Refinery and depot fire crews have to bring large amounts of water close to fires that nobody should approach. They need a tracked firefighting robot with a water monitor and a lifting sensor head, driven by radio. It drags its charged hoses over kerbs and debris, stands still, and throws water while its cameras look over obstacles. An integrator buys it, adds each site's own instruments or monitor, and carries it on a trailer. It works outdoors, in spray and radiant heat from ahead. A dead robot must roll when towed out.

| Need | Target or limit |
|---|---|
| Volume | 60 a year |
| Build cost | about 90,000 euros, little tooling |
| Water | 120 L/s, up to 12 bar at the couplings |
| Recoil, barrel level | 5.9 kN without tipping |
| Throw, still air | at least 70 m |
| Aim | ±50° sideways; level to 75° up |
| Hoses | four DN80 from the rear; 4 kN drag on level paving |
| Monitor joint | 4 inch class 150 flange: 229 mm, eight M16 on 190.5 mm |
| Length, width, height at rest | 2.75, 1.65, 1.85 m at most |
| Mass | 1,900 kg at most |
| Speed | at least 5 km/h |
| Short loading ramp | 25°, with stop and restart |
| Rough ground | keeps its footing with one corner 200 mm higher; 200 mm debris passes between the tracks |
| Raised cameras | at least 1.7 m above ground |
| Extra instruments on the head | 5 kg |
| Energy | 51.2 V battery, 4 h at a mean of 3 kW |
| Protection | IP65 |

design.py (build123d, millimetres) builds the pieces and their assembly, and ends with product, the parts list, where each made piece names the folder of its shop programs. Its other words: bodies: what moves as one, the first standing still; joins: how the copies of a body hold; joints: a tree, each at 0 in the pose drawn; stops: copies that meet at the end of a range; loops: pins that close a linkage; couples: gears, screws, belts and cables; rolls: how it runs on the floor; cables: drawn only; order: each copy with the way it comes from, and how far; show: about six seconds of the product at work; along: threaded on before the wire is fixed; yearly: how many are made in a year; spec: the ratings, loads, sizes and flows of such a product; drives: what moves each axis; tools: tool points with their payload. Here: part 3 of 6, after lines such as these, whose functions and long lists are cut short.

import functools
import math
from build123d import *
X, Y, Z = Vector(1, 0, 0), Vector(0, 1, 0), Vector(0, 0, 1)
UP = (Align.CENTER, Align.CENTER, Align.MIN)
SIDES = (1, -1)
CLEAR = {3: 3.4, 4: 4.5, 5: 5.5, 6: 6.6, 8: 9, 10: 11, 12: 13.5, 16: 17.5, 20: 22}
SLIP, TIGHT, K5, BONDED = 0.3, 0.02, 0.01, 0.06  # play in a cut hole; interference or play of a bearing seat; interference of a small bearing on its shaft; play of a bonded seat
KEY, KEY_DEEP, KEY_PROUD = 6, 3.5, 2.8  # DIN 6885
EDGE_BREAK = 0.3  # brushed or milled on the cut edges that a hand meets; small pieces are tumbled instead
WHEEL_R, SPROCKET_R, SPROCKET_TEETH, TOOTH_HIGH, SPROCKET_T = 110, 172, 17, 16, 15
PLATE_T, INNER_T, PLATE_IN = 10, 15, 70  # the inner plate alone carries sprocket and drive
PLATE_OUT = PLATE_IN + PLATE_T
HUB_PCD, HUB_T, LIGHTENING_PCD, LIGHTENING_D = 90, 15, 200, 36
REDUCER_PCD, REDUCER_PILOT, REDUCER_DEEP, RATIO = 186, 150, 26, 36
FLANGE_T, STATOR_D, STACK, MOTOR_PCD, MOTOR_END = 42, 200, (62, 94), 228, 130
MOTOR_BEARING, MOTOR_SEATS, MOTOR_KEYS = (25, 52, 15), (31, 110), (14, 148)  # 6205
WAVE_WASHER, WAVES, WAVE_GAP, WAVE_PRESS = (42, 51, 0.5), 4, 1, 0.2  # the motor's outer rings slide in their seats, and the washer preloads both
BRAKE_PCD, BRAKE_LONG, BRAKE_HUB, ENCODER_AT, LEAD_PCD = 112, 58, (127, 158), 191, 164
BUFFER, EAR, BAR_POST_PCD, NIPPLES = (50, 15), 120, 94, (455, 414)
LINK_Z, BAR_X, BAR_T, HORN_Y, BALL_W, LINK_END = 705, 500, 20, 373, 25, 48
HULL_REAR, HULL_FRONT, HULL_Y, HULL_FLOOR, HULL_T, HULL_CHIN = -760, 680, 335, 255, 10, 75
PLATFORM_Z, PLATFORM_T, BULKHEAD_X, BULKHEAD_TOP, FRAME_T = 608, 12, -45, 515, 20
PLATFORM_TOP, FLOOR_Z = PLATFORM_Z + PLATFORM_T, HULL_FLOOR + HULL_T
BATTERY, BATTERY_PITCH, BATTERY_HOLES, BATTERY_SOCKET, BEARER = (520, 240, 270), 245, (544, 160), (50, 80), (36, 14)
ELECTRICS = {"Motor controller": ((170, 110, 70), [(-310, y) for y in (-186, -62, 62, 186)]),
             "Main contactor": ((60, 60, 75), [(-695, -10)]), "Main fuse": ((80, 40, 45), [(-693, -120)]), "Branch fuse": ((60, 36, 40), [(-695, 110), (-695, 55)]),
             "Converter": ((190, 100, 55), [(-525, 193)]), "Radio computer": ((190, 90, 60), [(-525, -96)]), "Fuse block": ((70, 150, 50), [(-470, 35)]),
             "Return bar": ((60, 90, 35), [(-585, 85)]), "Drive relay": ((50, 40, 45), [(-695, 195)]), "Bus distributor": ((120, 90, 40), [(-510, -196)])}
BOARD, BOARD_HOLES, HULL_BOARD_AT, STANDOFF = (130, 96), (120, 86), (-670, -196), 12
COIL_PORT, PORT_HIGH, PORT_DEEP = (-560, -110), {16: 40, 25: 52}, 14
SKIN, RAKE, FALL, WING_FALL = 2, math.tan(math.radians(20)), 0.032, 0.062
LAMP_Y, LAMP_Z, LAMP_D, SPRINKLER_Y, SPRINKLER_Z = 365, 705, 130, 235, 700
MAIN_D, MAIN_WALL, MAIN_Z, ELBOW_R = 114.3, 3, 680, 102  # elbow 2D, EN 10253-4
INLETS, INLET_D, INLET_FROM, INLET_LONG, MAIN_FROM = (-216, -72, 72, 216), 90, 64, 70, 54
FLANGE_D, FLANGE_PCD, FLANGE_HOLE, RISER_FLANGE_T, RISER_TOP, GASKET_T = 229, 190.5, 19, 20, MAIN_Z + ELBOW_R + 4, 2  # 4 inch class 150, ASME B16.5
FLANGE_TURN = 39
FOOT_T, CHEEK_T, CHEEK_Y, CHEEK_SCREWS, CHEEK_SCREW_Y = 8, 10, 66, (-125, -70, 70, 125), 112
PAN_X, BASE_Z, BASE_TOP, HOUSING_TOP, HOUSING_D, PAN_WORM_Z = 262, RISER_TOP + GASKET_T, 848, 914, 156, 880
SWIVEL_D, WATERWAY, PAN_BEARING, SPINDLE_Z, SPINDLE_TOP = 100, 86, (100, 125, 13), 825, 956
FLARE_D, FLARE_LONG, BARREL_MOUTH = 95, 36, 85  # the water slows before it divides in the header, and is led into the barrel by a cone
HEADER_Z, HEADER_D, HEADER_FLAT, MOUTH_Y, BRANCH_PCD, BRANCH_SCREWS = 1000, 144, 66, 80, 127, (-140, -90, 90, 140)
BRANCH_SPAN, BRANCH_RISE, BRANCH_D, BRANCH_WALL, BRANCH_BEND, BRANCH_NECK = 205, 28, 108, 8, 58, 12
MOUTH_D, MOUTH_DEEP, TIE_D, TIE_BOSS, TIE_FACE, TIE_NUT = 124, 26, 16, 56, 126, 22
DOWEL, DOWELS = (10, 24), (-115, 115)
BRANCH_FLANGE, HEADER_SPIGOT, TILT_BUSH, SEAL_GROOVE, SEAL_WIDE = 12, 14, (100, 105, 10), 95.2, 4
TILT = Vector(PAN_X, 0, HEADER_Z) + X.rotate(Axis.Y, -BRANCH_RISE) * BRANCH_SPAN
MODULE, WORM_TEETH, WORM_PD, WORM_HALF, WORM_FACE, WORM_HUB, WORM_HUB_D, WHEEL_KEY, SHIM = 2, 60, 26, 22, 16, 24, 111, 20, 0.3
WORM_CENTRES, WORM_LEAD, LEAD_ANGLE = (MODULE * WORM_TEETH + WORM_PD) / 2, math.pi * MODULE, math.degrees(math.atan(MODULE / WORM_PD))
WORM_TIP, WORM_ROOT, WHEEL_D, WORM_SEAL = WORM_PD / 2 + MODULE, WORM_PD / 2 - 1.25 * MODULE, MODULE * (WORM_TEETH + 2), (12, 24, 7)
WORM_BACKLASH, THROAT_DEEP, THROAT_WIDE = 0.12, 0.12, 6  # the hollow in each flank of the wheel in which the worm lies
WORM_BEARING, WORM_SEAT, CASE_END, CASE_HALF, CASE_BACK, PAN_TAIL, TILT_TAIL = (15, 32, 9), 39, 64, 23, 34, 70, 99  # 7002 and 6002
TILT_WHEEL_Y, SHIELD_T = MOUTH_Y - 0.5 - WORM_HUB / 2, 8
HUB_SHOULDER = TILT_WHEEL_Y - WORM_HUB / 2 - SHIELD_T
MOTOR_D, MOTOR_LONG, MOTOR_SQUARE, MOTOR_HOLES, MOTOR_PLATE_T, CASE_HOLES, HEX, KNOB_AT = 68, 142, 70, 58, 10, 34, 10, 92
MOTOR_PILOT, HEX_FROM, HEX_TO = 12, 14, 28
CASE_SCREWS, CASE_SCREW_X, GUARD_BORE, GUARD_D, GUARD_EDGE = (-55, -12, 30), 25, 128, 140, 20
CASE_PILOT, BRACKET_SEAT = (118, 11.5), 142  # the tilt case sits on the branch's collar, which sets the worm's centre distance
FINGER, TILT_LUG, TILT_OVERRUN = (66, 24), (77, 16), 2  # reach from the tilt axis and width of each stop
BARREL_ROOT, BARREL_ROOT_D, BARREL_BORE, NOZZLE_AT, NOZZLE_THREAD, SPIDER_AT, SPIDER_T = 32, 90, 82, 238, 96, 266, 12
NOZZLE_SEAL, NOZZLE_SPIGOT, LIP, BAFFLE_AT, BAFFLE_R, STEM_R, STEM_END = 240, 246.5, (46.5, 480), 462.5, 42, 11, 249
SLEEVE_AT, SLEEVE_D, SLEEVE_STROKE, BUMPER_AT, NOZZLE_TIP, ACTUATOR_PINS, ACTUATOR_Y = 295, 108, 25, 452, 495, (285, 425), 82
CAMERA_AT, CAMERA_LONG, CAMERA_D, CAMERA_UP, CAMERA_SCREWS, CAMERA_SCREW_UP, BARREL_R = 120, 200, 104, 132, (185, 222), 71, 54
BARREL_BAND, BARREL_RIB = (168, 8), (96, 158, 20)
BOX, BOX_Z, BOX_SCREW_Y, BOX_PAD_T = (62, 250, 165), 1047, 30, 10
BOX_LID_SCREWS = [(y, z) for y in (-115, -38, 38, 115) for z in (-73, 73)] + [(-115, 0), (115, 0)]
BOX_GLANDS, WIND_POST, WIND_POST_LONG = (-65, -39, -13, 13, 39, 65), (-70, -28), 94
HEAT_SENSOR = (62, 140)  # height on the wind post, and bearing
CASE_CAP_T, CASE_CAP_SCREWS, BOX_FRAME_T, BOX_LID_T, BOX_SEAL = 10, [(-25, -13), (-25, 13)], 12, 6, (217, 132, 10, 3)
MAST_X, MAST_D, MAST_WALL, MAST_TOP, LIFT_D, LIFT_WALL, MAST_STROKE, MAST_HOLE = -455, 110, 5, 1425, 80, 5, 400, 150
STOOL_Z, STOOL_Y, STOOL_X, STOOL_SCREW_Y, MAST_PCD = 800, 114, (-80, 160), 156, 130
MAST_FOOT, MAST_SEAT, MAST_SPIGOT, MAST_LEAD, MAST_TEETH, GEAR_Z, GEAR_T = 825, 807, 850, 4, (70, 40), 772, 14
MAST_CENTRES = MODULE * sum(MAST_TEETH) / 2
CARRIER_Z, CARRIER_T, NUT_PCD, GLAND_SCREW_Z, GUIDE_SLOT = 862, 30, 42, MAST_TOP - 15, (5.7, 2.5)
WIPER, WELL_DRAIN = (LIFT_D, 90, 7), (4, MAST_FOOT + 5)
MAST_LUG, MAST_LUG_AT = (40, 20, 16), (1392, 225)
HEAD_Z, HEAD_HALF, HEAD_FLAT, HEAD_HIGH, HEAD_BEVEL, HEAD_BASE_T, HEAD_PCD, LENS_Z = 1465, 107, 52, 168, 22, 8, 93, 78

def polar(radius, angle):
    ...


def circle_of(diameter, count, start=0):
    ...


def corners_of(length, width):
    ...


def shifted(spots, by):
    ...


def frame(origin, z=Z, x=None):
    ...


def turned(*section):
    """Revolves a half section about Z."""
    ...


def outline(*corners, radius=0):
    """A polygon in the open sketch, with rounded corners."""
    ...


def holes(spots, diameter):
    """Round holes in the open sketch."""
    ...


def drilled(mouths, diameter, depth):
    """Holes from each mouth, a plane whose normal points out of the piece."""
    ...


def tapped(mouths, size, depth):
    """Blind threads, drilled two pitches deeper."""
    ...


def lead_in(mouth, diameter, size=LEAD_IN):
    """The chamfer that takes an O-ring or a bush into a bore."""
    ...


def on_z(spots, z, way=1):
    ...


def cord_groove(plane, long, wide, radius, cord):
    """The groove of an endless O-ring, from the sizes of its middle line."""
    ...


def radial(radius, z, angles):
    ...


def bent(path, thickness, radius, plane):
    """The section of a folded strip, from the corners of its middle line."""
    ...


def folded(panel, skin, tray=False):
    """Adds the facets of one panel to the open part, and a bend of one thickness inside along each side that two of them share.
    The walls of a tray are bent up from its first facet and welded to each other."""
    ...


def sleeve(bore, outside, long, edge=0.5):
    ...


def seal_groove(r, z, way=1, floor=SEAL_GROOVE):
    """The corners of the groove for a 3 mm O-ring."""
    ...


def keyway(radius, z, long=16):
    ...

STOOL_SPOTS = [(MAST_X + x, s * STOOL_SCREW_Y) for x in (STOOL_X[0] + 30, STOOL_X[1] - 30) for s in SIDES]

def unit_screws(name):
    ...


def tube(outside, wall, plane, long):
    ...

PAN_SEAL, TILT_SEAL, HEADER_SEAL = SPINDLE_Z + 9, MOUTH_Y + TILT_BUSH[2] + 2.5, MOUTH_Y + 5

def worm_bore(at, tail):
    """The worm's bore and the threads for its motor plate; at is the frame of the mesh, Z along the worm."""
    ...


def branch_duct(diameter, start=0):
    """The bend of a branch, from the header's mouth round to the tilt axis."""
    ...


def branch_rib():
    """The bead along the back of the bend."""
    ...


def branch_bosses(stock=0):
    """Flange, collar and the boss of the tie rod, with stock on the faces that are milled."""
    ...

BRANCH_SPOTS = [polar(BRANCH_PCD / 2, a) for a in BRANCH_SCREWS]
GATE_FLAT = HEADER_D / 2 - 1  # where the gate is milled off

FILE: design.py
def make_branch():
    rear, front = frame((0, 0, 0), -Y), frame((BRANCH_SPAN, 0, 0), -Y)
    with BuildPart() as part:
        add([branch_duct(BRANCH_D), branch_rib(), *branch_bosses()])
        add(branch_duct(BRANCH_D - 2 * BRANCH_WALL, -1), mode=Mode.SUBTRACT)
        split(bisect_by=Plane.YZ.offset(-GATE_FLAT))
        drilled([rear], SWIVEL_D + 0.1, HEADER_SPIGOT + 1)
        drilled([front], SWIVEL_D + 0.1, MOUTH_DEEP)
        drilled([front], TILT_BUSH[1] - 2 * TIGHT, TILT_BUSH[2])
        for mouth in (rear, front.offset(-TILT_BUSH[2])):
            lead_in(mouth, SWIVEL_D + 0.1)
        lead_in(front, TILT_BUSH[1], 0.6)
        with BuildSketch(front) as pilot:
            Circle(MOUTH_D / 2 + 1)
            Circle(CASE_PILOT[0] / 2 - 0.04, mode=Mode.SUBTRACT)
        extrude(pilot.sketch, -CASE_PILOT[1], mode=Mode.SUBTRACT)
        milled_rims = [(HEADER_D, 0), (MOUTH_D, CASE_PILOT[1]), (TIE_BOSS, TIE_FACE)]
        chamfer([rim for rim in part.edges().filter_by(GeomType.CIRCLE) if (round(2 * rim.radius, 1), round(rim.arc_center.Y, 1)) in milled_rims], EDGE_BREAK)
        drilled([frame((BRANCH_SPAN, TIE_FACE, 0), Y)], TIE_D + 0.5, 44)
        drilled([frame((x, 0, z), -Y) for x, z in BRANCH_SPOTS], CLEAR[8], BRANCH_FLANGE)
        drilled([frame((x, BRANCH_FLANGE + 4, z), Y) for x, z in BRANCH_SPOTS], 15, 4)
        drilled([frame((x, 0, z), -Y) for x, z in (polar(BRANCH_PCD / 2, a) for a in DOWELS)], DOWEL[0] + 0.1, BRANCH_FLANGE + 3)
    return part.part


def tilt_hub_section(stock=0):
    r, end = SWIVEL_D / 2 + stock, MOUTH_Y + MOUTH_DEEP - 1
    half = [(WATERWAY / 2, end, 1), (r - 0.04, end, 1 + stock), *seal_groove(r - 0.04, TILT_SEAL + SEAL_WIDE, -1), (r - 0.04, MOUTH_Y), (r, MOUTH_Y - 1), (r, HUB_SHOULDER), (58, HUB_SHOULDER, 0.5)]
    return [*half, *[(a, -z, *c) for a, z, *c in half[::-1]]]


def make_tilt_hub():
    with BuildPart() as part:
        turned(*tilt_hub_section())
        drilled(radial(58, 0, [0]), BARREL_ROOT_D + 0.2, 58 - BARREL_ROOT)
        drilled(radial(58, 0, [0]), BARREL_MOUTH, 58)
        keyway(SWIVEL_D / 2, TILT_WHEEL_Y, WHEEL_KEY)
    return part.part


def make_thrust_sleeve():
    with BuildPart() as part:
        sleeve(SWIVEL_D + 0.2, 114, WORM_HUB + SHIELD_T)
    return part.part


def make_gear_shield():  # turns with the hub; its O-ring closes the tilt case
    r = GUARD_BORE / 2 - 0.25
    with BuildPart() as part:
        turned((SWIVEL_D / 2 + 0.05, 0, 0.5), (r, 0, 0.5), *seal_groove(r, (SHIELD_T - SEAL_WIDE) / 2, 1, GUARD_BORE - 5), (r, SHIELD_T, 0.5), (SWIVEL_D / 2 + 0.05, SHIELD_T, 0.5))
    return part.part


def make_tilt_lug():  # meets the finger of the case bracket a little past each end of the range
    with BuildPart() as part:
        with BuildSketch():
            with Locations((0, FINGER[1] / 2)):
                RectangleRounded(*TILT_LUG, 2, align=(Align.MIN, Align.MIN))
            holes([(0, 0)], 116)
        extrude(amount=FOOT_T)
    return part.part


def make_barrel_rib():
    start, end, high = BARREL_RIB
    with BuildPart() as part:
        with BuildSketch(Plane.XZ) as side:
            outline((start, 0), (end, 0), (end, high), (end - 22, high), (start, 3))
            fillet(side.vertices().group_by(Axis.Y)[-1], 8)
        extrude(amount=FOOT_T / 2, both=True)
    return part.part


def make_barrel():
    r, core, spigot = NOZZLE_THREAD / 2, NOZZLE_THREAD / 2 - 1.5, SWIVEL_D / 2 - 0.05
    band, wide = BARREL_BAND
    with BuildPart() as part:
        turned((BARREL_BORE / 2, BARREL_ROOT + 6), (BARREL_MOUTH / 2, BARREL_ROOT), (BARREL_ROOT_D / 2, BARREL_ROOT, 0.5), (BARREL_ROOT_D / 2, 72), (BARREL_R - 3, 86), (BARREL_R - 3, band - 8),
               (BARREL_R + 2, band - wide / 2), (BARREL_R + 2, band + wide / 2 - 2), (BARREL_R, band + wide / 2), (BARREL_R, NOZZLE_AT, 1), (spigot, NOZZLE_AT),
               *seal_groove(spigot, NOZZLE_SEAL), (spigot, NOZZLE_SPIGOT, 0.5), (core, NOZZLE_SPIGOT), (core, NOZZLE_SPIGOT + 4), (r, NOZZLE_SPIGOT + 4), (r, SPIDER_AT - 4), (core, SPIDER_AT - 2.5),
               (core, SPIDER_AT), (BARREL_BORE / 2, SPIDER_AT))
    return part.part


TIE_END = MOUTH_Y + TIE_FACE + 18


def make_tie_rod():
    with BuildPart() as part:
        turned((0, -TIE_END), (TIE_D / 2, -TIE_END, 1.5), (TIE_D / 2, TIE_END, 1.5), (0, TIE_END))
    return part.part


def make_cap_nut():
    with BuildPart() as part:
        turned((0, 0), (25, 0, 0.5), (25, TIE_NUT + 4, 2), (0, TIE_NUT + 4))
        drilled(on_z([(0, 0)], 0, -1), TIE_D, 19)
        drilled(on_z([(0, 0)], 0, -1), TIE_D - 1.5, 22)
        drilled(on_z([(-17, 0), (17, 0)], TIE_NUT + 4), 5, 6)
    return part.part


def tooth_gap(teeth, backlash, top):
    """The gap between two involute teeth of 20 degrees, of which the first is centred on X."""
    pitch = MODULE * teeth / 2
    base, root = pitch * math.cos(math.radians(20)), pitch - 1.22 * MODULE
    roll = lambda r: math.tan(a := math.acos(min(base / r, 1))) - a
    half = lambda r: math.degrees((math.pi * MODULE - 2 * backlash) / 4 / pitch + roll(pitch) - roll(r))
    near, far = ([polar(r, start + s * half(r)) for r in (top, pitch, root)[::s]] for start, s in ((0, 1), (360 / teeth, -1)))
    return [Edge.make_three_point_arc(*near), Edge.make_line(near[-1], far[0]), Edge.make_three_point_arc(*far)]


def gear_outline(teeth, backlash):
    gap = tooth_gap(teeth, backlash, MODULE * (teeth / 2 + 1))
    tip = Edge.make_line(gap[-1] @ 1, (gap[0] @ 0).rotate(Axis.Z, 360 / teeth))
    return Face(Wire([edge.rotate(Axis.Z, 360 * k / teeth) for k in range(teeth) for edge in (*gap, tip)]))


WHEEL_BORE = SWIVEL_D - 0.08
WHEEL_HALF_SECTION = [(WHEEL_D / 2, WORM_FACE / 2), (WORM_HUB_D / 2, WORM_FACE / 2), (WORM_HUB_D / 2, WORM_HUB / 2), (WHEEL_BORE / 2, WORM_HUB / 2, 0.5)]
WHEEL_BLANK = [*[(r, -z, *c) for r, z, *c in WHEEL_HALF_SECTION[::-1]], *WHEEL_HALF_SECTION]


def make_worm_wheel():  # the hob only feeds straight through, so the throat is lapped in with a hardened worm
    sections = []
    for z in (WORM_FACE * k / 15 for k in range(-9, 10, 3)):
        throat = THROAT_DEEP * max(1 - (2 * z / THROAT_WIDE) ** 2, 0)
        gap = tooth_gap(WORM_TEETH, WORM_BACKLASH + 2 * throat, WHEEL_D / 2 + 0.2)
        twist = math.degrees(z * MODULE / WORM_PD / (MODULE * WORM_TEETH / 2))
        sections.append(Wire([*gap, Edge.make_line(gap[-1] @ 1, gap[0] @ 0)]).moved(Location((0, 0, z), (0, 0, twist))))
    with BuildPart() as part:
        turned(*WHEEL_BLANK)
        with PolarLocations(0, WORM_TEETH):
            add(Solid.make_loft(sections), mode=Mode.SUBTRACT)
        Box(SWIVEL_D / 2 + KEY_PROUD, KEY + TIGHT, WORM_HUB, align=(Align.MIN, Align.CENTER, Align.CENTER), mode=Mode.SUBTRACT)
    return part.part


WORM_GAP = WORM_LEAD / 2 - 2.5 * MODULE * math.tan(math.radians(20))


def worm_section(tail, stock=0):
    face, r, far, wide = -tail - MOTOR_PLATE_T, (WORM_BEARING[0] + K5) / 2 + stock, (WORM_BEARING[0] - TIGHT) / 2 + stock, WORM_BEARING[2]
    return [(0, face + HEX_FROM), (r, face + HEX_FROM, 0.5 + stock), (r, face + MOTOR_PILOT + wide), (10, face + MOTOR_PILOT + wide), (10, -WORM_HALF), (WORM_TIP, -WORM_HALF, 2), (WORM_TIP, WORM_HALF, 2), (10, WORM_HALF),
            (10, WORM_SEAT), (far, WORM_SEAT), (far, WORM_SEAT + wide, 0.5 + stock), (6, WORM_SEAT + wide), (6, KNOB_AT + 16, 0.5), (0, KNOB_AT + 16)]


def hex_socket(plane, depth):
    with BuildSketch(plane) as socket:
        RegularPolygon(HEX / 2 + 0.03, 6, major_radius=False)
    extrude(socket.sketch, depth, mode=Mode.SUBTRACT)


def worm(tail):
    turned(*worm_section(tail))
    flare = WORM_GAP / 2 + (WORM_TIP + 0.5 - WORM_ROOT) * math.tan(math.radians(20))
    groove = Face(Wire.make_polygon([(WORM_ROOT, 0, -WORM_GAP / 2), (WORM_TIP + 0.5, 0, -flare), (WORM_TIP + 0.5, 0, flare), (WORM_ROOT, 0, WORM_GAP / 2)]))
    turn = Solid.sweep(groove, Edge.make_helix(WORM_LEAD, WORM_LEAD, WORM_PD / 2), is_frenet=True)
    for k in range(-4, 4):
        add(turn.moved(Location((0, 0, k * WORM_LEAD))), mode=Mode.SUBTRACT)
    mouth = -tail - MOTOR_PLATE_T + HEX_FROM
    hex_socket(Plane.XY.offset(mouth), HEX_TO - HEX_FROM + 0.5)
    drilled(on_z([(0, 0)], mouth, -1), HEX, HEX_TO - HEX_FROM + 4)


def make_pan_worm():
    with BuildPart() as part:
        worm(PAN_TAIL)
    return part.part


def make_tilt_worm():
    with BuildPart() as part:
        worm(TILT_TAIL)
    return part.part


def make_worm_case():  # its cup encloses the wheel and is packed with grease
    mouth = frame((WORM_CENTRES, CASE_HALF, 0), Y)
    with BuildPart() as part:
        with BuildSketch(Plane.XZ) as side:
            outline((-CASE_BACK, -TILT_TAIL), (CASE_HALF, -TILT_TAIL), (CASE_HALF, 0), (WORM_CENTRES, 0), (WORM_CENTRES, CASE_END), (-CASE_BACK, CASE_END))
            with Locations((WORM_CENTRES, 0)):
                Circle(GUARD_D / 2)
            fillet(side.vertices().filter_by(lambda v: 0 < v.X < WORM_CENTRES and v.Y > 1 - TILT_TAIL), 12)
            holes([(WORM_CENTRES, 0)], CASE_PILOT[0])
        extrude(amount=CASE_HALF, both=True)
        drilled([mouth], GUARD_BORE, CASE_HALF + MOUTH_Y - TILT_WHEEL_Y)
        drilled([mouth], GUARD_BORE + 6, CASE_HALF - GUARD_EDGE)
        lead_in(mouth.offset(GUARD_EDGE - CASE_HALF), GUARD_BORE)
        with Locations((CASE_HALF, GUARD_EDGE, 0)):
            Box(GUARD_D, CASE_HALF, 2 * TILT_TAIL, align=(Align.MIN, Align.MIN, Align.CENTER), mode=Mode.SUBTRACT)
        drilled(radial(CASE_BACK, 0, [180]), 6, CASE_BACK - 14)
        worm_bore(Plane.XY, TILT_TAIL)
        tapped([frame((-CASE_SCREW_X, CASE_HALF, z), Y) for z in CASE_SCREWS], 6, 14)
        tapped(on_z(CASE_CAP_SCREWS, CASE_END), 5, 12)
    return part.part


CASE_AT = TILT + Vector(-WORM_CENTRES, -TILT_WHEEL_Y, 0)


def make_case_bracket():
    x, z = CASE_AT.X - CASE_SCREW_X - PAN_X, CASE_AT.Z - HEADER_Z
    tip, half = TILT.X - PAN_X - FINGER[0], FINGER[1] / 2
    finger = [(x + 13, z - half), (tip, z - half), (tip, z + half), (x + 13, z + half)]
    with BuildPart() as part:
        with BuildSketch(Plane.XZ):
            outline((40, 0), (x + 13, 0), *finger, (x + 13, z + CASE_SCREWS[-1] + 16), (x - 16, z + CASE_SCREWS[-1] + 16), (10, 50))
            holes([(0, 0)], BRACKET_SEAT)
            holes([(x, z + up) for up in CASE_SCREWS], CLEAR[6])
        extrude(amount=-FOOT_T)
    return part.part


def make_case_cap():
    with BuildPart() as part:
        with BuildSketch():
            outline((CASE_HALF - 2, -CASE_HALF), (CASE_HALF - 2, CASE_HALF), (-CASE_BACK - 6, CASE_HALF), (WIND_POST[0] - 20, WIND_POST[1] + 12), (WIND_POST[0] - 20, WIND_POST[1] - 18),
                    (WIND_POST[0] + 12, WIND_POST[1] - 18), (-CASE_BACK, -CASE_HALF), radius=6)
            holes([(0, 0)], 14)
            holes(CASE_CAP_SCREWS, CLEAR[5])
            holes([WIND_POST], 12.5)
        extrude(amount=CASE_CAP_T)
    return part.part


HEAT_PORT = radial(15, HEAT_SENSOR[0], HEAT_SENSOR[1:])[0]


def make_wind_post():
    with BuildPart() as part:
        turned((0, -CASE_CAP_T - 17), (6, -CASE_CAP_T - 17, 1), (6, 0), (13, 0, 0.5), (13, 45), (17, 49), (17, WIND_POST_LONG, 0.5), (0, WIND_POST_LONG))
        tapped(on_z([(0, 0)], WIND_POST_LONG), 12, 18)
        drilled([HEAT_PORT.offset(2)], 14, 2)
        tapped([HEAT_PORT], 8, 14)
    return part.part


def make_motor_plate():
    with BuildPart() as part:
        with BuildSketch():
            RectangleRounded(MOTOR_SQUARE, MOTOR_SQUARE, 4)
            holes([(0, 0)], WORM_BEARING[1] + SLIP)
            holes(corners_of(MOTOR_HOLES, MOTOR_HOLES), 5)
        extrude(amount=MOTOR_PLATE_T)
        with Locations(*on_z(corners_of(CASE_HOLES, CASE_HOLES), 0, -1)):
            CounterSinkHole(CLEAR[5] / 2, 5.7, counter_sink_angle=90)
    return part.part


def make_nozzle_body():
    r, seat, mouth = NOZZLE_THREAD / 2, SPIDER_AT + SPIDER_T, SWIVEL_D / 2 + 0.05
    with BuildPart() as part:
        turned((mouth, NOZZLE_AT + 0.5, 0.8), (54, NOZZLE_AT + 0.5), (54, 258), (62, 266), (62, SLEEVE_AT, 1), (SLEEVE_D / 2, SLEEVE_AT), (SLEEVE_D / 2, LIP[1], 1), LIP, (BARREL_BORE / 2, LIP[1] - 30),
               (BARREL_BORE / 2, seat), (46.9, seat), (46.9, SPIDER_AT + 1), (r, SPIDER_AT + 1), (r, NOZZLE_SPIGOT + 1, 1), (mouth, NOZZLE_SPIGOT + 1))
        tapped(radial(62, ACTUATOR_PINS[0], [90]), 6, 12)
    return part.part


def make_nozzle_spider():
    with BuildPart() as part:
        with BuildSketch() as spider:
            Circle(BARREL_BORE / 2)
            Circle(STEM_R + 1, mode=Mode.SUBTRACT)
            with PolarLocations(25, 3):
                Rectangle(40, 6, mode=Mode.SUBTRACT)
            fillet(spider.vertices(), 3)
        windows = spider.sketch
        Cylinder(46.75, SPIDER_T, align=UP)
        extrude(windows, SPIDER_T, dir=Z, mode=Mode.SUBTRACT)
        drilled(on_z([(0, 0)], SPIDER_T), 12.2, SPIDER_T)
    return part.part


def make_nozzle_baffle():
    """Its cone and the lip of the body leave a ring of 3,360 mm2. The sleeve, drawn back, lets the water out as a fog of 90 degrees; pushed forward, it turns it into a jet."""
    seat = SPIDER_AT + SPIDER_T
    with BuildPart() as part:
        turned((0, STEM_END), (6, STEM_END, 1.2), (6, seat), (STEM_R, seat), (STEM_R, BAFFLE_AT), (BAFFLE_R, BAFFLE_AT + BAFFLE_R - STEM_R), (BAFFLE_R, NOZZLE_TIP, 0.5), (0, NOZZLE_TIP))
        drilled(on_z([(-20, 0), (20, 0)], NOZZLE_TIP), 6, 6)
    return part.part


def make_pattern_sleeve():
    with BuildPart() as part:
        turned((SLEEVE_D / 2 + 0.15, SLEEVE_AT, 1), (63, SLEEVE_AT, 2), (63, 385), (70, 392), (70, BUMPER_AT, 0.5), (64, BUMPER_AT), (64, NOZZLE_TIP - 5, 1), (SLEEVE_D / 2 + 0.15, NOZZLE_TIP - 5, 3))
        tapped(radial(70, ACTUATOR_PINS[1], [90]), 6, 11)
    return part.part


BUMPER_SECTION = [(64, 0), (77, 0), (80, 8), (80, 30), (75, NOZZLE_TIP - BUMPER_AT), (62, NOZZLE_TIP - BUMPER_AT), (62, NOZZLE_TIP - BUMPER_AT - 5), (64, NOZZLE_TIP - BUMPER_AT - 5)]


def make_nozzle_bumper():
    with BuildPart() as part:
        turned(*BUMPER_SECTION)
    return part.part


def make_camera_bracket():
    high = CAMERA_SCREW_UP - BARREL_R
    with BuildPart() as part:
        extrude(bent([(-21.5, high + 9), (-21.5, 1.5), (21.5, 1.5), (21.5, high + 9)], 3, 3, Plane.YZ), 31, both=True)
        drilled([frame((x - sum(CAMERA_SCREWS) / 2, 23, high), Y) for x in CAMERA_SCREWS], CLEAR[5], 46)
    return part.part


def make_box_pad():
    with BuildPart() as part:
        with BuildSketch():
            RectangleRounded(2 * BOX_SCREW_Y + 34, 50, 4)
            holes([(s * BOX_SCREW_Y, 0) for s in SIDES], CLEAR[8])
        extrude(amount=BOX_PAD_T)
    return part.part


BOX_BOARD_AT, BOX_PORTS = (0, 10), [frame((-BOX[1] / 2, z, 44), -X, Z) for z in BOX_GLANDS]


def make_monitor_box():
    deep, wide, high = BOX
    floor = [Vector(a * (wide - SKIN) / 2, b * (high - SKIN) / 2, SKIN / 2) for a, b in ((-1, -1), (1, -1), (1, 1), (-1, 1))]
    facets = [floor] + [[a, b, Vector(b.X, b.Y, deep), Vector(a.X, a.Y, deep)] for a, b in zip(floor, floor[1:] + floor[:1])]
    with BuildPart() as part:
        folded(facets, facets, tray=True)
        drilled(on_z([(s * BOX_SCREW_Y, HEADER_Z - BOX_Z) for s in SIDES], SKIN), CLEAR[8], SKIN)
        drilled(BOX_PORTS, 16.5, SKIN)
    return part.part


def make_box_frame():
    with BuildPart() as part:
        with BuildSketch():
            RectangleRounded(*BOX[1:], 2)
            RectangleRounded(BOX[1] - 44, BOX[2] - 44, 6, mode=Mode.SUBTRACT)
        extrude(amount=BOX_FRAME_T)
        tapped(on_z(BOX_LID_SCREWS, BOX_FRAME_T), 4, 7.5)
    return part.part


def make_box_lid():
    with BuildPart() as part:
        with BuildSketch():
            RectangleRounded(*BOX[1:], 2)
            holes(BOX_LID_SCREWS, CLEAR[4])
        extrude(amount=-BOX_LID_T)
        cord_groove(Plane.XY, *BOX_SEAL)
    return part.part


# ---- Mast
MAST_BORE, LIFT_FOOT, LIFT_TOP = MAST_D - 2 * MAST_WALL, CARRIER_Z + CARRIER_T, HEAD_Z - 8
MAST_SCREWS, LEAD_TOP = (60, 180, 300), CARRIER_Z + CARRIER_T + MAST_STROKE
LUG_SCREWS = [MAST_LUG_AT[0] + s * MAST_LUG[0] / 4 for s in SIDES]


def make_mast_stool():
    top, m = STOOL_Z - PLATFORM_TOP - FOOT_T / 2, FOOT_T / 2
    half = [(STOOL_Y, top), (STOOL_Y, m), (STOOL_SCREW_Y + 22, m)]
    with BuildPart() as part:
        extrude(bent([(-y, z) for y, z in half[::-1]] + half, FOOT_T, 10, Plane.YZ.offset(STOOL_X[0])), STOOL_X[1] - STOOL_X[0], dir=X)
        drilled(on_z(shifted(STOOL_SPOTS, (-MAST_X, 0)), FOOT_T), CLEAR[12], FOOT_T)
        drilled(on_z([(0, 0), (MAST_CENTRES, 0)], top + m), WORM_BEARING[1] + SLIP, FOOT_T)
        drilled(on_z(circle_of(MAST_PCD, 4, 45), top + m), 8, FOOT_T)
        drilled(on_z(shifted(corners_of(MOTOR_HOLES, MOTOR_HOLES), (MAST_CENTRES, 0)), top + m), 5, FOOT_T)
    return part.part


def make_mast_foot():
    seat, clip = (WORM_BEARING[1] - TIGHT) / 2, MAST_SEAT + 2 * WORM_BEARING[2]
    with BuildPart() as part:
        turned((seat - 3, STOOL_Z), (73, STOOL_Z, 0.5), (73, STOOL_Z + 12, 1), (MAST_D / 2, STOOL_Z + 12), (MAST_D / 2, MAST_FOOT), (MAST_BORE / 2 - 0.15, MAST_FOOT), (MAST_BORE / 2 - 0.15, MAST_SPIGOT, 1.5),
               (seat, MAST_SPIGOT, 1), (seat, clip + 1.3), (16.85, clip + 1.3), (16.85, clip), (seat, clip), (seat, MAST_SEAT), (seat - 3, MAST_SEAT))
        drilled(on_z(circle_of(MAST_PCD, 4, 45), STOOL_Z, -1), CLEAR[8], 12)
        tapped(radial(MAST_BORE / 2 - 0.15, MAST_FOOT + 12, MAST_SCREWS), 6, 12)
        drilled(radial(MAST_BORE / 2, WELL_DRAIN[1], [0]), WELL_DRAIN[0], MAST_BORE / 2)
    return part.part


def make_mast_tube():
    long = MAST_TOP - MAST_FOOT
    with BuildPart() as part:
        tube(MAST_D, MAST_WALL, Plane.XY, long)
        drilled(radial(MAST_D / 2, 12, MAST_SCREWS) + radial(MAST_D / 2, GLAND_SCREW_Z - MAST_FOOT, MAST_SCREWS), CLEAR[6], MAST_WALL + 1)
        drilled(radial(MAST_D / 2, GLAND_SCREW_Z - MAST_FOOT, [0]) + radial(MAST_D / 2, MAST_SPIGOT - MAST_FOOT + 3, [0]), CLEAR[8], MAST_WALL + 1)  # guide screw and drain
        drilled(radial(MAST_D / 2, WELL_DRAIN[1] - MAST_FOOT, [0]), WELL_DRAIN[0], MAST_WALL + 1)
        drilled([at for z in LUG_SCREWS for at in radial(MAST_D / 2, z - MAST_FOOT, MAST_LUG_AT[1:])], 5, MAST_WALL + 1)
    return part.part


def make_mast_lug():
    with BuildPart() as part:
        with BuildSketch():
            RectangleRounded(*MAST_LUG[:2], 4)
            holes([(z - MAST_LUG_AT[0], 0) for z in LUG_SCREWS], CLEAR[5])
        extrude(amount=MAST_LUG[2])
    return part.part

def make_mast_gland():
    with BuildPart() as part:
        turned((LIFT_D / 2 + 0.2, -50, 1), (MAST_BORE / 2 - 0.15, -50, 1), (MAST_BORE / 2 - 0.15, 0), (MAST_D / 2, 0), (MAST_D / 2, 8, 2), (WIPER[1] / 2, 8, 0.5),
               (WIPER[1] / 2, 8 - WIPER[2]), (LIFT_D / 2 + 0.2, 8 - WIPER[2]))
        drilled(radial(MAST_BORE / 2, GLAND_SCREW_Z - MAST_TOP, MAST_SCREWS), 6, 11)
        drilled(radial(MAST_BORE / 2, GLAND_SCREW_Z - MAST_TOP, [0]), 8, 11)
    return part.part


GUIDE_ENDS = (GLAND_SCREW_Z - LIFT_FOOT - MAST_STROKE - 6, GLAND_SCREW_Z - LIFT_FOOT + 6)


def make_lift_tube():  # the guide screw runs in its slot and keeps it from turning
    long = LIFT_TOP - LIFT_FOOT
    with BuildPart() as part:
        tube(LIFT_D, LIFT_WALL, Plane.XY, long)
        drilled(radial(LIFT_D / 2, long - 11, MAST_SCREWS), 5, LIFT_WALL + 1)
        with BuildSketch(frame((LIFT_D / 2, 0, sum(GUIDE_ENDS) / 2), X, Z)):
            SlotCenterToCenter(GUIDE_ENDS[1] - GUIDE_ENDS[0], GUIDE_SLOT[0])
        extrude(amount=-GUIDE_SLOT[1], mode=Mode.SUBTRACT)
    return part.part


def make_nut_carrier():
    bore = LIFT_D / 2 - LIFT_WALL - 0.15
    with BuildPart() as part:
        turned((16.1, 0, 0.5), (44.3, 0), (45.5, 3), (45.5, 4), (45, 4), (45, 20), (48, 20), (48, CARRIER_T, 1), (bore, CARRIER_T), (bore, CARRIER_T + 6, 1), (16.1, CARRIER_T + 6))
        tapped(on_z(circle_of(NUT_PCD, 3, 60), 0, -1), 5, 12)
    return part.part


def make_guide_ring():
    with BuildPart() as part:
        sleeve(90.1, MAST_BORE - 0.5, 15.8, 0.2)
    return part.part


def make_head_flange():
    with BuildPart() as part:
        turned((LIFT_D / 2 + 0.15, -30, 1), (53, -30, 1), (53, 0, 1), (30, 0), (30, -8), (LIFT_D / 2 + 0.15, -8))
        drilled(radial(53, -19, MAST_SCREWS), CLEAR[5], 14)
        tapped(on_z(circle_of(HEAD_PCD, 4, 45), 0), 6, 15)
    return part.part


def spur_gear(teeth):
    extrude(gear_outline(teeth, 0.1), GEAR_T, dir=Z)
    hex_socket(Plane.XY, GEAR_T)


def make_mast_gear():
    with BuildPart() as part:
        spur_gear(MAST_TEETH[1])
    return part.part


def make_mast_motor_gear():
    with BuildPart() as part:
        spur_gear(MAST_TEETH[0])
    return part.part


def make_gear_sleeve():
    with BuildPart() as part:
        sleeve(WORM_BEARING[0] + 0.1, 21, MAST_SEAT - GEAR_Z - GEAR_T)
    return part.part


# ---- Bought parts, to their catalogue sizes
CAP_HEAD = {3: (5.5, 2.5), 4: (7, 3), 5: (8.5, 4), 6: (10, 5), 8: (13, 6), 10: (16, 8), 12: (18, 10), 20: (30, 17)}
BUTTON_HEAD, HEX_HEAD = {4: (7.6, 2.2, 2.5), 5: (9.5, 2.75, 3), 6: (10.5, 3.3, 4), 8: (14, 4.4, 5), 10: (17.5, 5.5, 6)}, {12: (18, 7.5), 16: (24, 10)}


def hexagon(flats, z, high, mode=Mode.ADD):
    with BuildSketch(Plane.XY.offset(z)) as section:
        RegularPolygon(flats / 2, 6, major_radius=False)
    extrude(section.sketch, high, mode=mode)


def rod(diameter, start, end):
    with Locations((0, 0, start)):
        Cylinder(diameter / 2, end - start, align=UP)


def make_cap_screw(d, long):  # ISO 4762
    with BuildPart() as part:
        turned((0, -long), (d / 2, -long), (d / 2, 0), (CAP_HEAD[d][0] / 2, 0), (CAP_HEAD[d][0] / 2, d), (0, d))
        hexagon(CAP_HEAD[d][1], d * 0.45, d, Mode.SUBTRACT)
    return part.part


def make_button_screw(d, long):  # ISO 7380
    wide, high, key = BUTTON_HEAD[d]
    with BuildPart() as part:
        turned((0, -long), (d / 2, -long), (d / 2, 0), (wide / 2, 0), (wide * 0.45, high * 0.45), (key * 0.65, high), (0, high))
        hexagon(key, high * 0.35, high, Mode.SUBTRACT)
    return part.part


def make_sunk_screw(d, long):  # ISO 10642
    with BuildPart() as part:
        turned((0, -long), (d / 2, -long), (d / 2, -0.62 * d), (1.12 * d, 0), (0, 0))
        hexagon(0.6 * d, -0.4 * d, d, Mode.SUBTRACT)
    return part.part


def make_hex_bolt(d, long):  # ISO 4017
    with BuildPart() as part:
        rod(d, -long, 0)
        hexagon(HEX_HEAD[d][0], 0, HEX_HEAD[d][1])
    return part.part


def make_stud(d, long):  # DIN 976
    with BuildPart() as part:
        rod(d, -long, 0)
    return part.part


def make_set_screw(d, long):  # ISO 4026
    with BuildPart() as part:
        rod(d, -long, 0)
        hexagon(d / 2, -d / 2, d, Mode.SUBTRACT)
    return part.part


def make_nut(d, flats, high, flange=0):
    with BuildPart() as part:
        hexagon(flats, 0, high)
        if flange:
            rod(flange, 0, 3)
        drilled(on_z([(0, 0)], high), d, high)
    return part.part


def make_ring(bore, outside, wide):
    """Washers, shims and the rotor's stack."""
    with BuildPart() as part:
        tube(outside, (outside - bore) / 2, Plane.XY, wide)
    return part.part


def make_lip_seal(bore, outside, wide):
    """Shaft seals, DIN 3760, and the mast's wiper."""
    r, rim = bore / 2, outside / 2
    with BuildPart() as part:
        turned((r + 0.6, 0), (r + 2, 0), (r + 2, wide - 2), (rim - 1.5, wide - 2), (rim - 1.5, 0), (rim, 0, 0.4), (rim, wide), (r + 0.6, wide), (r, 2), (r, 1.2))
    return part.part


def make_tilt_bush():
    with BuildPart() as part:
        sleeve(*TILT_BUSH, 0.8)
    return part.part


def raceway(bore, outside, wide, play=0, back=0):
    shoulder, deep = (bore + 0.32 * (outside - bore)) / 2 + play, 0.07 * (outside - bore)
    return [(shoulder, back), (shoulder, wide / 2 - deep), (shoulder - deep, wide / 2), (shoulder, wide / 2 + deep), (shoulder, wide - back)]


def make_inner_ring(bore, outside, wide):
    with BuildPart() as part:
        turned((bore / 2, 0, 0.3), *raceway(bore, outside, wide), (bore / 2, wide, 0.3))
    return part.part


def make_outer_ring(bore, outside, wide):
    """With its balls and seals, which stand back from the faces."""
    race = (bore + 0.72 * (outside - bore)) / 2
    with BuildPart() as part:
        turned((race, 0.5), (race, 0), (outside / 2, 0, 0.3), (outside / 2, wide, 0.3), (race, wide), (race, wide - 0.5), *raceway(bore, outside, wide, 0.02, 0.5)[::-1])
    return part.part


def make_wave_washer():  # its crests are drawn a little into the bearing and the housing that they press on
    bore, outside, thick = WAVE_WASHER
    rise, angles = (WAVE_GAP + WAVE_PRESS - thick) / 2, range(0, 360, 5)
    with BuildPart() as part:
        with BuildLine(mode=Mode.PRIVATE):
            rims = [Spline(*[(*polar(d / 2, a), rise * polar(1, WAVES * a)[0] - thick / 2) for a in angles], periodic=True) for d in (bore, outside)]
        add(Solid.extrude(Face.make_surface_from_curves(*rims), Z * thick))
    return part.part


def make_o_ring(bore, cord):
    with BuildPart() as part:
        Torus((bore + cord) / 2, cord / 2)
    return part.part


def make_circlip(groove, wide, thick):  # DIN 471 and 472
    with BuildPart() as part:
        tube(groove + 2 * wide, wide, Plane.XY, thick)
        Box(groove, 1.4 * wide, 4 * thick, align=(Align.MIN, Align.CENTER, Align.CENTER), mode=Mode.SUBTRACT)
    return part.part


def make_flange_gasket():  # ASME B16.21, full face; drawn before it is squeezed
    with BuildPart() as part:
        tube(FLANGE_D, (FLANGE_D - 115) / 2, Plane.XY.offset(-0.2), GASKET_T + 0.4)
        drilled(on_z(circle_of(FLANGE_PCD, 8, FLANGE_TURN), GASKET_T), FLANGE_HOLE, GASKET_T + 1)
    return part.part


def make_key(long):  # DIN 6885 A
    with BuildPart() as part:
        with BuildSketch():
            SlotOverall(long, KEY)
        extrude(amount=KEY)
    return part.part


def make_cord_ring(long, wide, radius, cord):
    """Drawn round, as it is before it is squeezed."""
    with BuildPart() as part:
        with BuildLine() as line:
            FilletPolyline(*[(a * long / 2, b * wide / 2) for a, b in ((1, 1), (-1, 1), (-1, -1), (1, -1))], radius=radius, close=True)
        with BuildSketch(Plane.XZ):
            with Locations((long / 2, 0)):
                Circle(cord / 2)
        sweep(path=line.wire())
    return part.part


def make_dowel(d, long):  # ISO 2338
    with BuildPart() as part:
        turned((0, 0), (d / 2, 0, 1), (d / 2, long, 1), (0, long))
    return part.part


def make_guide_screw():  # ISO 4028, M8 x 16
    with BuildPart() as part:
        turned((0, -16), (2.75, -16), (2.75, -12), (4, -12, 0.6), (4, 0), (0, 0))
        hexagon(4, -4, 8, Mode.SUBTRACT)
    return part.part


GREASE_NIPPLE_D = 6  # thread, major diameter
GREASE_NIPPLE_DEEP = 5.5  # length of the thread
GREASE_NIPPLE_AF = 7  # hexagon, across flats
GREASE_NIPPLE_BODY = 3  # height of the hexagon
GREASE_NIPPLE_ANGLE = 0  # the head's lean from the thread's axis
GREASE_NIPPLE_Z = 3  # height at which the head's axis leaves the thread's
GREASE_NIPPLE_OUT = 0  # along the head's axis to its foot
GREASE_NIPPLE_HEAD = 6.5  # diameter of the head's bead, which the coupler grips


def make_grease_nipple_nipple():
    lean = math.radians(GREASE_NIPPLE_ANGLE)
    along = (math.sin(lean), 0, math.cos(lean))
    with BuildPart() as nipple:
        Cylinder(GREASE_NIPPLE_D / 2, GREASE_NIPPLE_DEEP, align=(Align.CENTER, Align.CENTER, Align.MAX))
        chamfer(nipple.edges().group_by(Axis.Z)[0], 0.6)
        with BuildSketch():
            RegularPolygon(GREASE_NIPPLE_AF / 2, 6, major_radius=False, rotation=30)  # a flat faces +x
        extrude(amount=GREASE_NIPPLE_BODY)
        with BuildSketch(Plane(origin=(0, 0, GREASE_NIPPLE_Z), x_dir=(along[2], 0, -along[0]), z_dir=(0, -1, 0))):  # half the head
            f = GREASE_NIPPLE_OUT
            Polygon((0, 0), (3, 0), (3, f), (2.45, f + 1.4), (2.45, f + 2.8), (GREASE_NIPPLE_HEAD / 2, f + 3.8), (GREASE_NIPPLE_HEAD / 2, f + 4.9), (1.6, f + 7.5), (0, f + 7.5), align=None)
        revolve(axis=Axis((0, 0, GREASE_NIPPLE_Z), along))
        with Locations(Plane(origin=(0, 0, GREASE_NIPPLE_Z), x_dir=(along[2], 0, -along[0]), z_dir=along).offset(GREASE_NIPPLE_OUT + 7.5)):
            Cylinder(1, 1, mode=Mode.SUBTRACT)
            with Locations((0, 0, -0.9)):
                Sphere(0.9)  # the ball that closes it
        with Locations((0, 0, -GREASE_NIPPLE_DEEP)):
            Cylinder(1.25, GREASE_NIPPLE_DEEP + GREASE_NIPPLE_Z, align=(Align.CENTER, Align.CENTER, Align.MIN), mode=Mode.SUBTRACT)
    return nipple.part


def make_rocker_buffer():
    with BuildPart() as part:
        turned((0, -PLATFORM_T), (5, -PLATFORM_T), (5, 0), (BUFFER[0] / 2, 0), (BUFFER[0] / 2, BUFFER[1]), (0, BUFFER[1]))
    return part.part


HEXAGON_STANDOFF_MALE_M = 3  # both threads, major diameter
HEXAGON_STANDOFF_MALE_PITCH = 0.5  # thread pitch
HEXAGON_STANDOFF_MALE_L = 12  # length of the hexagon, the height that it gives
HEXAGON_STANDOFF_MALE_STUD = 6  # stud length
HEXAGON_STANDOFF_MALE_AF = 5.5  # width across flats
HEXAGON_STANDOFF_MALE_DEPTH = 6  # female thread depth


def make_hexagon_standoff_male_standoff():
    up, down = (Align.CENTER, Align.CENTER, Align.MIN), (Align.CENTER, Align.CENTER, Align.MAX)
    with BuildPart() as standoff:
        Cylinder(0.59 * HEXAGON_STANDOFF_MALE_AF, HEXAGON_STANDOFF_MALE_L, align=up)
        chamfer(standoff.edges().filter_by(GeomType.CIRCLE), 0.08 * HEXAGON_STANDOFF_MALE_AF)  # turned ends, which cut the hexagon's corners
        with BuildSketch():
            RegularPolygon(HEXAGON_STANDOFF_MALE_AF / 2, 6, major_radius=False, rotation=30)
        extrude(amount=HEXAGON_STANDOFF_MALE_L, mode=Mode.INTERSECT)
        with Locations((0, 0, HEXAGON_STANDOFF_MALE_L)):
            Cylinder(HEXAGON_STANDOFF_MALE_M / 2, HEXAGON_STANDOFF_MALE_DEPTH, align=down, mode=Mode.SUBTRACT)  # female thread, at its major diameter
        Cylinder(HEXAGON_STANDOFF_MALE_M / 2 - 0.65 * HEXAGON_STANDOFF_MALE_PITCH, 1.5 * HEXAGON_STANDOFF_MALE_PITCH, align=down)  # undercut
        with Locations((0, 0, -1.5 * HEXAGON_STANDOFF_MALE_PITCH)):
            Cylinder(HEXAGON_STANDOFF_MALE_M / 2, HEXAGON_STANDOFF_MALE_STUD - 1.5 * HEXAGON_STANDOFF_MALE_PITCH, align=down)  # stud
        chamfer(standoff.edges().group_by(Axis.Z)[0], 0.6 * HEXAGON_STANDOFF_MALE_PITCH)
    return standoff.part


def make_weld_standoff():  # ISO 13918 IT
    with BuildPart() as part:
        turned((0, 0), (3.25, 0), (3.25, 1), (2.5, 1), (2.5, STANDOFF - SKIN), (0, STANDOFF - SKIN))
        drilled(on_z([(0, 0)], STANDOFF - SKIN), 3, 6)
    return part.part


def keyed_bore(start, end):
    drilled(on_z([(0, 0)], end), 20, end - start)
    with Locations((0, 0, start)):
        Box(10 + KEY_PROUD, KEY, end - start, align=(Align.MIN, Align.CENTER, Align.MIN), mode=Mode.SUBTRACT)


def make_gland(size):
    with BuildPart() as part:
        hexagon(size + 4, 0, 5)
        rod(size, -9, 12)
        hexagon(size + 4, 9, 11)
        rod(size + 1, 20, 24)
        drilled(on_z([(0, 0)], 24), {16: 9, 25: 15}[size], 33)
    return part.part


def make_panel_connector(size):
    """The socket with its plug pushed home."""
    r, top = size / 2, PORT_HIGH[size]
    with BuildPart() as part:
        hexagon(size + 4, 0, 5)
        turned((0, -PORT_DEEP), (r - 2, -PORT_DEEP), (r - 2, -9), (r, -9), (r, 9), (r + 3, 9, 1), (r + 3, 23, 1), (r, 23), (r - 2, top), (0, top))
    return part.part


REDUCER_FACE = -(PLATE_OUT - SPROCKET_T / 2)


def make_reducer_housing():
    with BuildPart() as part:
        turned((18.2, REDUCER_DEEP), (REDUCER_PILOT / 2, REDUCER_DEEP, 1), (REDUCER_PILOT / 2, -INNER_T), (106, -INNER_T), (106, -INNER_T - 12), (82, -INNER_T - 12), (82, REDUCER_FACE + 4, 2), (60.1, REDUCER_FACE + 4),
               (60.1, -30), (18.2, -30))
        drilled(on_z(circle_of(REDUCER_PCD, 8, 22.5), -INNER_T), CLEAR[10], 12)
    return part.part


def make_reducer_output():
    with BuildPart() as part:
        turned((0, -30.1), (60, -30.1), (60, REDUCER_FACE), (20, REDUCER_FACE), (20, REDUCER_FACE - 20, 1), (0, REDUCER_FACE - 20))
        drilled(on_z(circle_of(HUB_PCD, 6), REDUCER_FACE, -1), 12, 24)
    return part.part


def make_reducer_input():
    with BuildPart() as part:
        rod(36.2, -30, MOTOR_SEATS[0] - 2)
        keyed_bore(0, MOTOR_SEATS[0] - 2)
    return part.part


def make_stator():
    with BuildPart() as part:
        turned((60, STACK[0]), (64, STACK[0]), (64, STACK[0] - 12, 3), (92, STACK[0] - 12, 3), (92, STACK[0]), (STATOR_D / 2, STACK[0]), (STATOR_D / 2, STACK[1]), (92, STACK[1]), (92, STACK[1] + 12, 3),
               (64, STACK[1] + 12, 3), (64, STACK[1]), (60, STACK[1]))
    return part.part


def make_brake_body():
    with BuildPart() as part:
        turned((18, 0), (64, 0), (64, BRAKE_LONG, 2), (18, BRAKE_LONG), (18, 28.2), (48, 28.2), (48, 7.8), (18, 7.8))
        drilled(on_z(circle_of(BRAKE_PCD, 3, 180), BRAKE_LONG), 6.4, BRAKE_LONG)
        drilled(on_z([(38, -9), (38, 9)], BRAKE_LONG), 3, 8)
    return part.part


def make_brake_disc():
    with BuildPart() as part:
        start, end = (z - MOTOR_END for z in BRAKE_HUB)
        turned((0, start), (17, start), (17, 9), (47.5, 9), (47.5, 18), (17, 18), (17, end), (0, end))
        keyed_bore(start, end)
    return part.part


def make_encoder_reader():
    with BuildPart() as part:
        with BuildSketch():
            with Locations((36, 0)):
                RectangleRounded(20, 28, 2)
            holes([(38, -9), (38, 9)], CLEAR[3])
        extrude(amount=12)
    return part.part


def make_encoder_ring():
    with BuildPart() as part:
        tube(51, 15.48, Plane.XY.offset(ENCODER_AT - MOTOR_END - BRAKE_LONG), 10)
    return part.part


def make_rod_end_body():
    with BuildPart() as part:
        Cylinder(25, 18, rotation=(90, 0, 0))
        rod(20, -78, -22)
        Sphere(17.5, mode=Mode.SUBTRACT)
    return part.part


def make_rod_end_ball():
    with BuildPart() as part:
        with BuildSketch():
            Circle(17.46)
            with Locations((10, 0)):
                Rectangle(20, BALL_W, align=(Align.MIN, Align.CENTER), mode=Mode.INTERSECT)
        revolve(axis=Axis.Y)
    return part.part


def make_battery():
    long, wide, high = BATTERY
    with BuildPart() as part:
        with BuildSketch():
            RectangleRounded(BATTERY_HOLES[0] + 24, wide, 6)
            holes(corners_of(*BATTERY_HOLES), CLEAR[10])
        extrude(amount=6)
        with BuildSketch():
            RectangleRounded(long, wide, 10)
        extrude(amount=high - 15)
        with Locations(*[(s * BATTERY_SOCKET[0], BATTERY_SOCKET[1], 0) for s in SIDES]):
            Cylinder(14, high + 10, align=UP)
    return part.part


def terminals(name):
    (long, wide, _), _ = ELECTRICS[name]
    return [(a * (long / 2 - 14), b * (wide / 2 - 19)) for a in ((1, 0.5, 0, -0.5, -1) if long > 180 else SIDES) for b in ((-1, 0, 1) if wide > 80 else (0,))]


def make_electric_unit(name):
    (long, wide, high), _ = ELECTRICS[name]
    with BuildPart() as part:
        with BuildSketch():
            RectangleRounded(long + 30, wide, 4)
            holes(unit_screws(name), CLEAR[5])
        extrude(amount=4)
        Box(long, wide, high - 8, align=UP)
        with Locations(*terminals(name)):
            Cylinder(9, high, align=UP)
    return part.part


def make_wall_unit(wide, high):
    """Isolator and sockets, on an M32 x 1.5 thread."""
    with BuildPart() as part:
        turned((0, -30), (14, -30), (14, -HULL_T), (16, -HULL_T), (16, 0), (wide / 2, 0), (wide / 2, high, 4), (0, high))
    return part.part


def stud(size=16, long=14):
    rod(size, -long, 0)
    drilled(on_z([(0, 0)], -long, -1), size / 2 + 0.5, long - 2)


def make_hose_coupling():  # DN80
    with BuildPart() as part:
        turned((INLET_D / 2, 0), (54, 0), (54, 40), (63, 46), (63, 80, 3), (39, 80), (39, 25), (INLET_D / 2, 25))
        with Locations((0, 0, 80)):
            with PolarLocations(54, 2):
                Box(12, 30, 16, align=UP)
    return part.part


def make_riser_elbow():
    with BuildPart() as part:
        with BuildSketch():
            Circle(MAIN_D / 2)
            Circle(MAIN_D / 2 - MAIN_WALL, mode=Mode.SUBTRACT)
        revolve(axis=Axis((-ELBOW_R, 0, 0), Y), revolution_arc=90)
    return part.part


def make_hose_barb():
    with BuildPart() as part:
        rod(16, -10, 0)
        rod(22, 0, 18)
        hexagon(22, 18, 6)
        with Locations(frame((0, 0, 9), X)):
            Cylinder(5, 36, align=UP)
        drilled(on_z([(0, 0)], -10, -1), 8, 23)
        drilled([frame((36, 0, 9), X)], 6, 36)
    return part.part


def make_plug():  # M16 x 1.5
    with BuildPart() as part:
        rod(16, -10, 0)
        hexagon(22, 0, 8)
    return part.part


MOTOR_PORT = frame((MOTOR_D / 2 + 4, 0, 45 - MOTOR_LONG), X)
MOTOR_RELEASE = frame((0, -MOTOR_D / 2 - 1, 17 - MOTOR_LONG), -Y)  # a sunk turn button holds the brake off, so that the hand knobs aim a dead monitor


def make_gearmotor():
    with BuildPart() as part:
        with BuildSketch():
            RectangleRounded(MOTOR_SQUARE, MOTOR_SQUARE, 5)
            holes(corners_of(MOTOR_HOLES, MOTOR_HOLES), CLEAR[5])
        extrude(amount=-8)
        turned((0, -MOTOR_LONG), (MOTOR_D / 2 + 1, -MOTOR_LONG, 4), (MOTOR_D / 2 + 1, -MOTOR_LONG + 30), (MOTOR_D / 2, -MOTOR_LONG + 30), (MOTOR_D / 2, 0), (16, 0), (16, MOTOR_PILOT), (13, MOTOR_PILOT), (13, 0), (0, 0))
        drilled(on_z([(0, 0)], 0), 14.1, 30)
        with Locations(MOTOR_PORT.offset(-8)):
            Cylinder(11, 8, align=UP)
        drilled([MOTOR_PORT], 16, 10)
        with BuildSketch(MOTOR_RELEASE):
            Circle(10)
            Rectangle(4, 24, mode=Mode.SUBTRACT)
        extrude(amount=-6, mode=Mode.SUBTRACT)
    return part.part


def make_gearmotor_shaft():
    with BuildPart() as part:
        rod(14, -29.9, HEX_FROM)
        hexagon(HEX, HEX_FROM, HEX_TO - HEX_FROM - 0.3)
        drilled(on_z([(0, 0)], HEX_TO), 5, 12)
    return part.part


def make_hand_knob():
    with BuildPart() as part:
        turned((6, 0), (13, 0), (15, 11), (31, 15), (31, 24, 2), (0, 24), (0, 17), (6, 17))
        drilled(radial(15, 6, [0]), 5, 10)
    return part.part


def make_actuator_body():
    with BuildPart() as part:
        with Locations(frame((0, -20, 0), Y)):
            Cylinder(9, 40, align=UP)
        Box(14, 26, 18, align=UP)
        with BuildSketch(Plane.XY.offset(16)):
            with Locations((15, 0)):
                SlotCenterToCenter(30, 30)
        extrude(amount=84)
        drilled([frame((0, 20, 0), Y)], CLEAR[6], 40)
        drilled(on_z([(0, 0)], 100), 14.1, 40)
        with Locations((0, 0, 50)):
            Cylinder(10, SLEEVE_STROKE + 8, align=UP, mode=Mode.SUBTRACT)
    return part.part


def make_actuator_rod():
    eye = ACTUATOR_PINS[1] - ACTUATOR_PINS[0]
    with BuildPart() as part:
        rod(19.8, 50, 58)
        rod(14, 58, eye)
        with Locations(frame((0, -12, eye), Y)):
            Cylinder(9, 26, align=UP)
        drilled([frame((0, 14, eye), Y)], CLEAR[6], 26)
    return part.part


def make_barrel_camera():
    r, foot = CAMERA_D / 2, CAMERA_SCREW_UP - CAMERA_UP
    with BuildPart() as part:
        turned((0, -14), (8, -14), (8, 0), (r, 0, 3), (r, CAMERA_LONG - 12, 2), (r - 12, CAMERA_LONG - 12), (r - 12, CAMERA_LONG - 18), (0, CAMERA_LONG - 18))
        with BuildSketch(Plane.XY.offset(10)):
            Circle(r + 2)
            Circle(r - 1, mode=Mode.SUBTRACT)
            with Locations((r - 10, 0)):
                Rectangle(2 * r, 3 * r, mode=Mode.INTERSECT)
        extrude(amount=CAMERA_LONG - 10)
        with Locations((foot - 9, 0, sum(CAMERA_SCREWS) / 2 - CAMERA_AT)):
            Box(30, 40, 60, align=(Align.MIN, Align.CENTER, Align.CENTER))
        drilled([frame((foot, s * 20, z - CAMERA_AT), Y * s) for z in CAMERA_SCREWS for s in SIDES], 5, 12)
    return part.part


def make_pane(diameter, thick):
    with BuildPart() as part:
        rod(diameter, 0, thick)
    return part.part


def make_wind_sensor():
    with BuildPart() as part:
        turned((0, -14), (6, -14), (6, 0), (27, 0, 2), (27, 26), (31, 27), (31, 30), (27, 31), (27, 108), (17, 118), (17, 126), (35, 128), (35, 150, 3), (0, 150))
    return part.part


def make_heat_sensor():
    with BuildPart() as part:
        turned((0, -11), (4, -11), (4, 0), (6.5, 0), (6.5, 6), (13, 6), (13, 40), (19, 40, 1), (19, 88, 2), (0, 88))
    return part.part


def make_headlamp():
    r = LAMP_D / 2
    with BuildPart() as part:
        turned((0, -60), (r - 22, -60), (r - 10, -30), (r - 10, 0), (r, 0), (r, 6, 2), (r - 8, 6), (r - 8, 1), (0, 1))
    return part.part
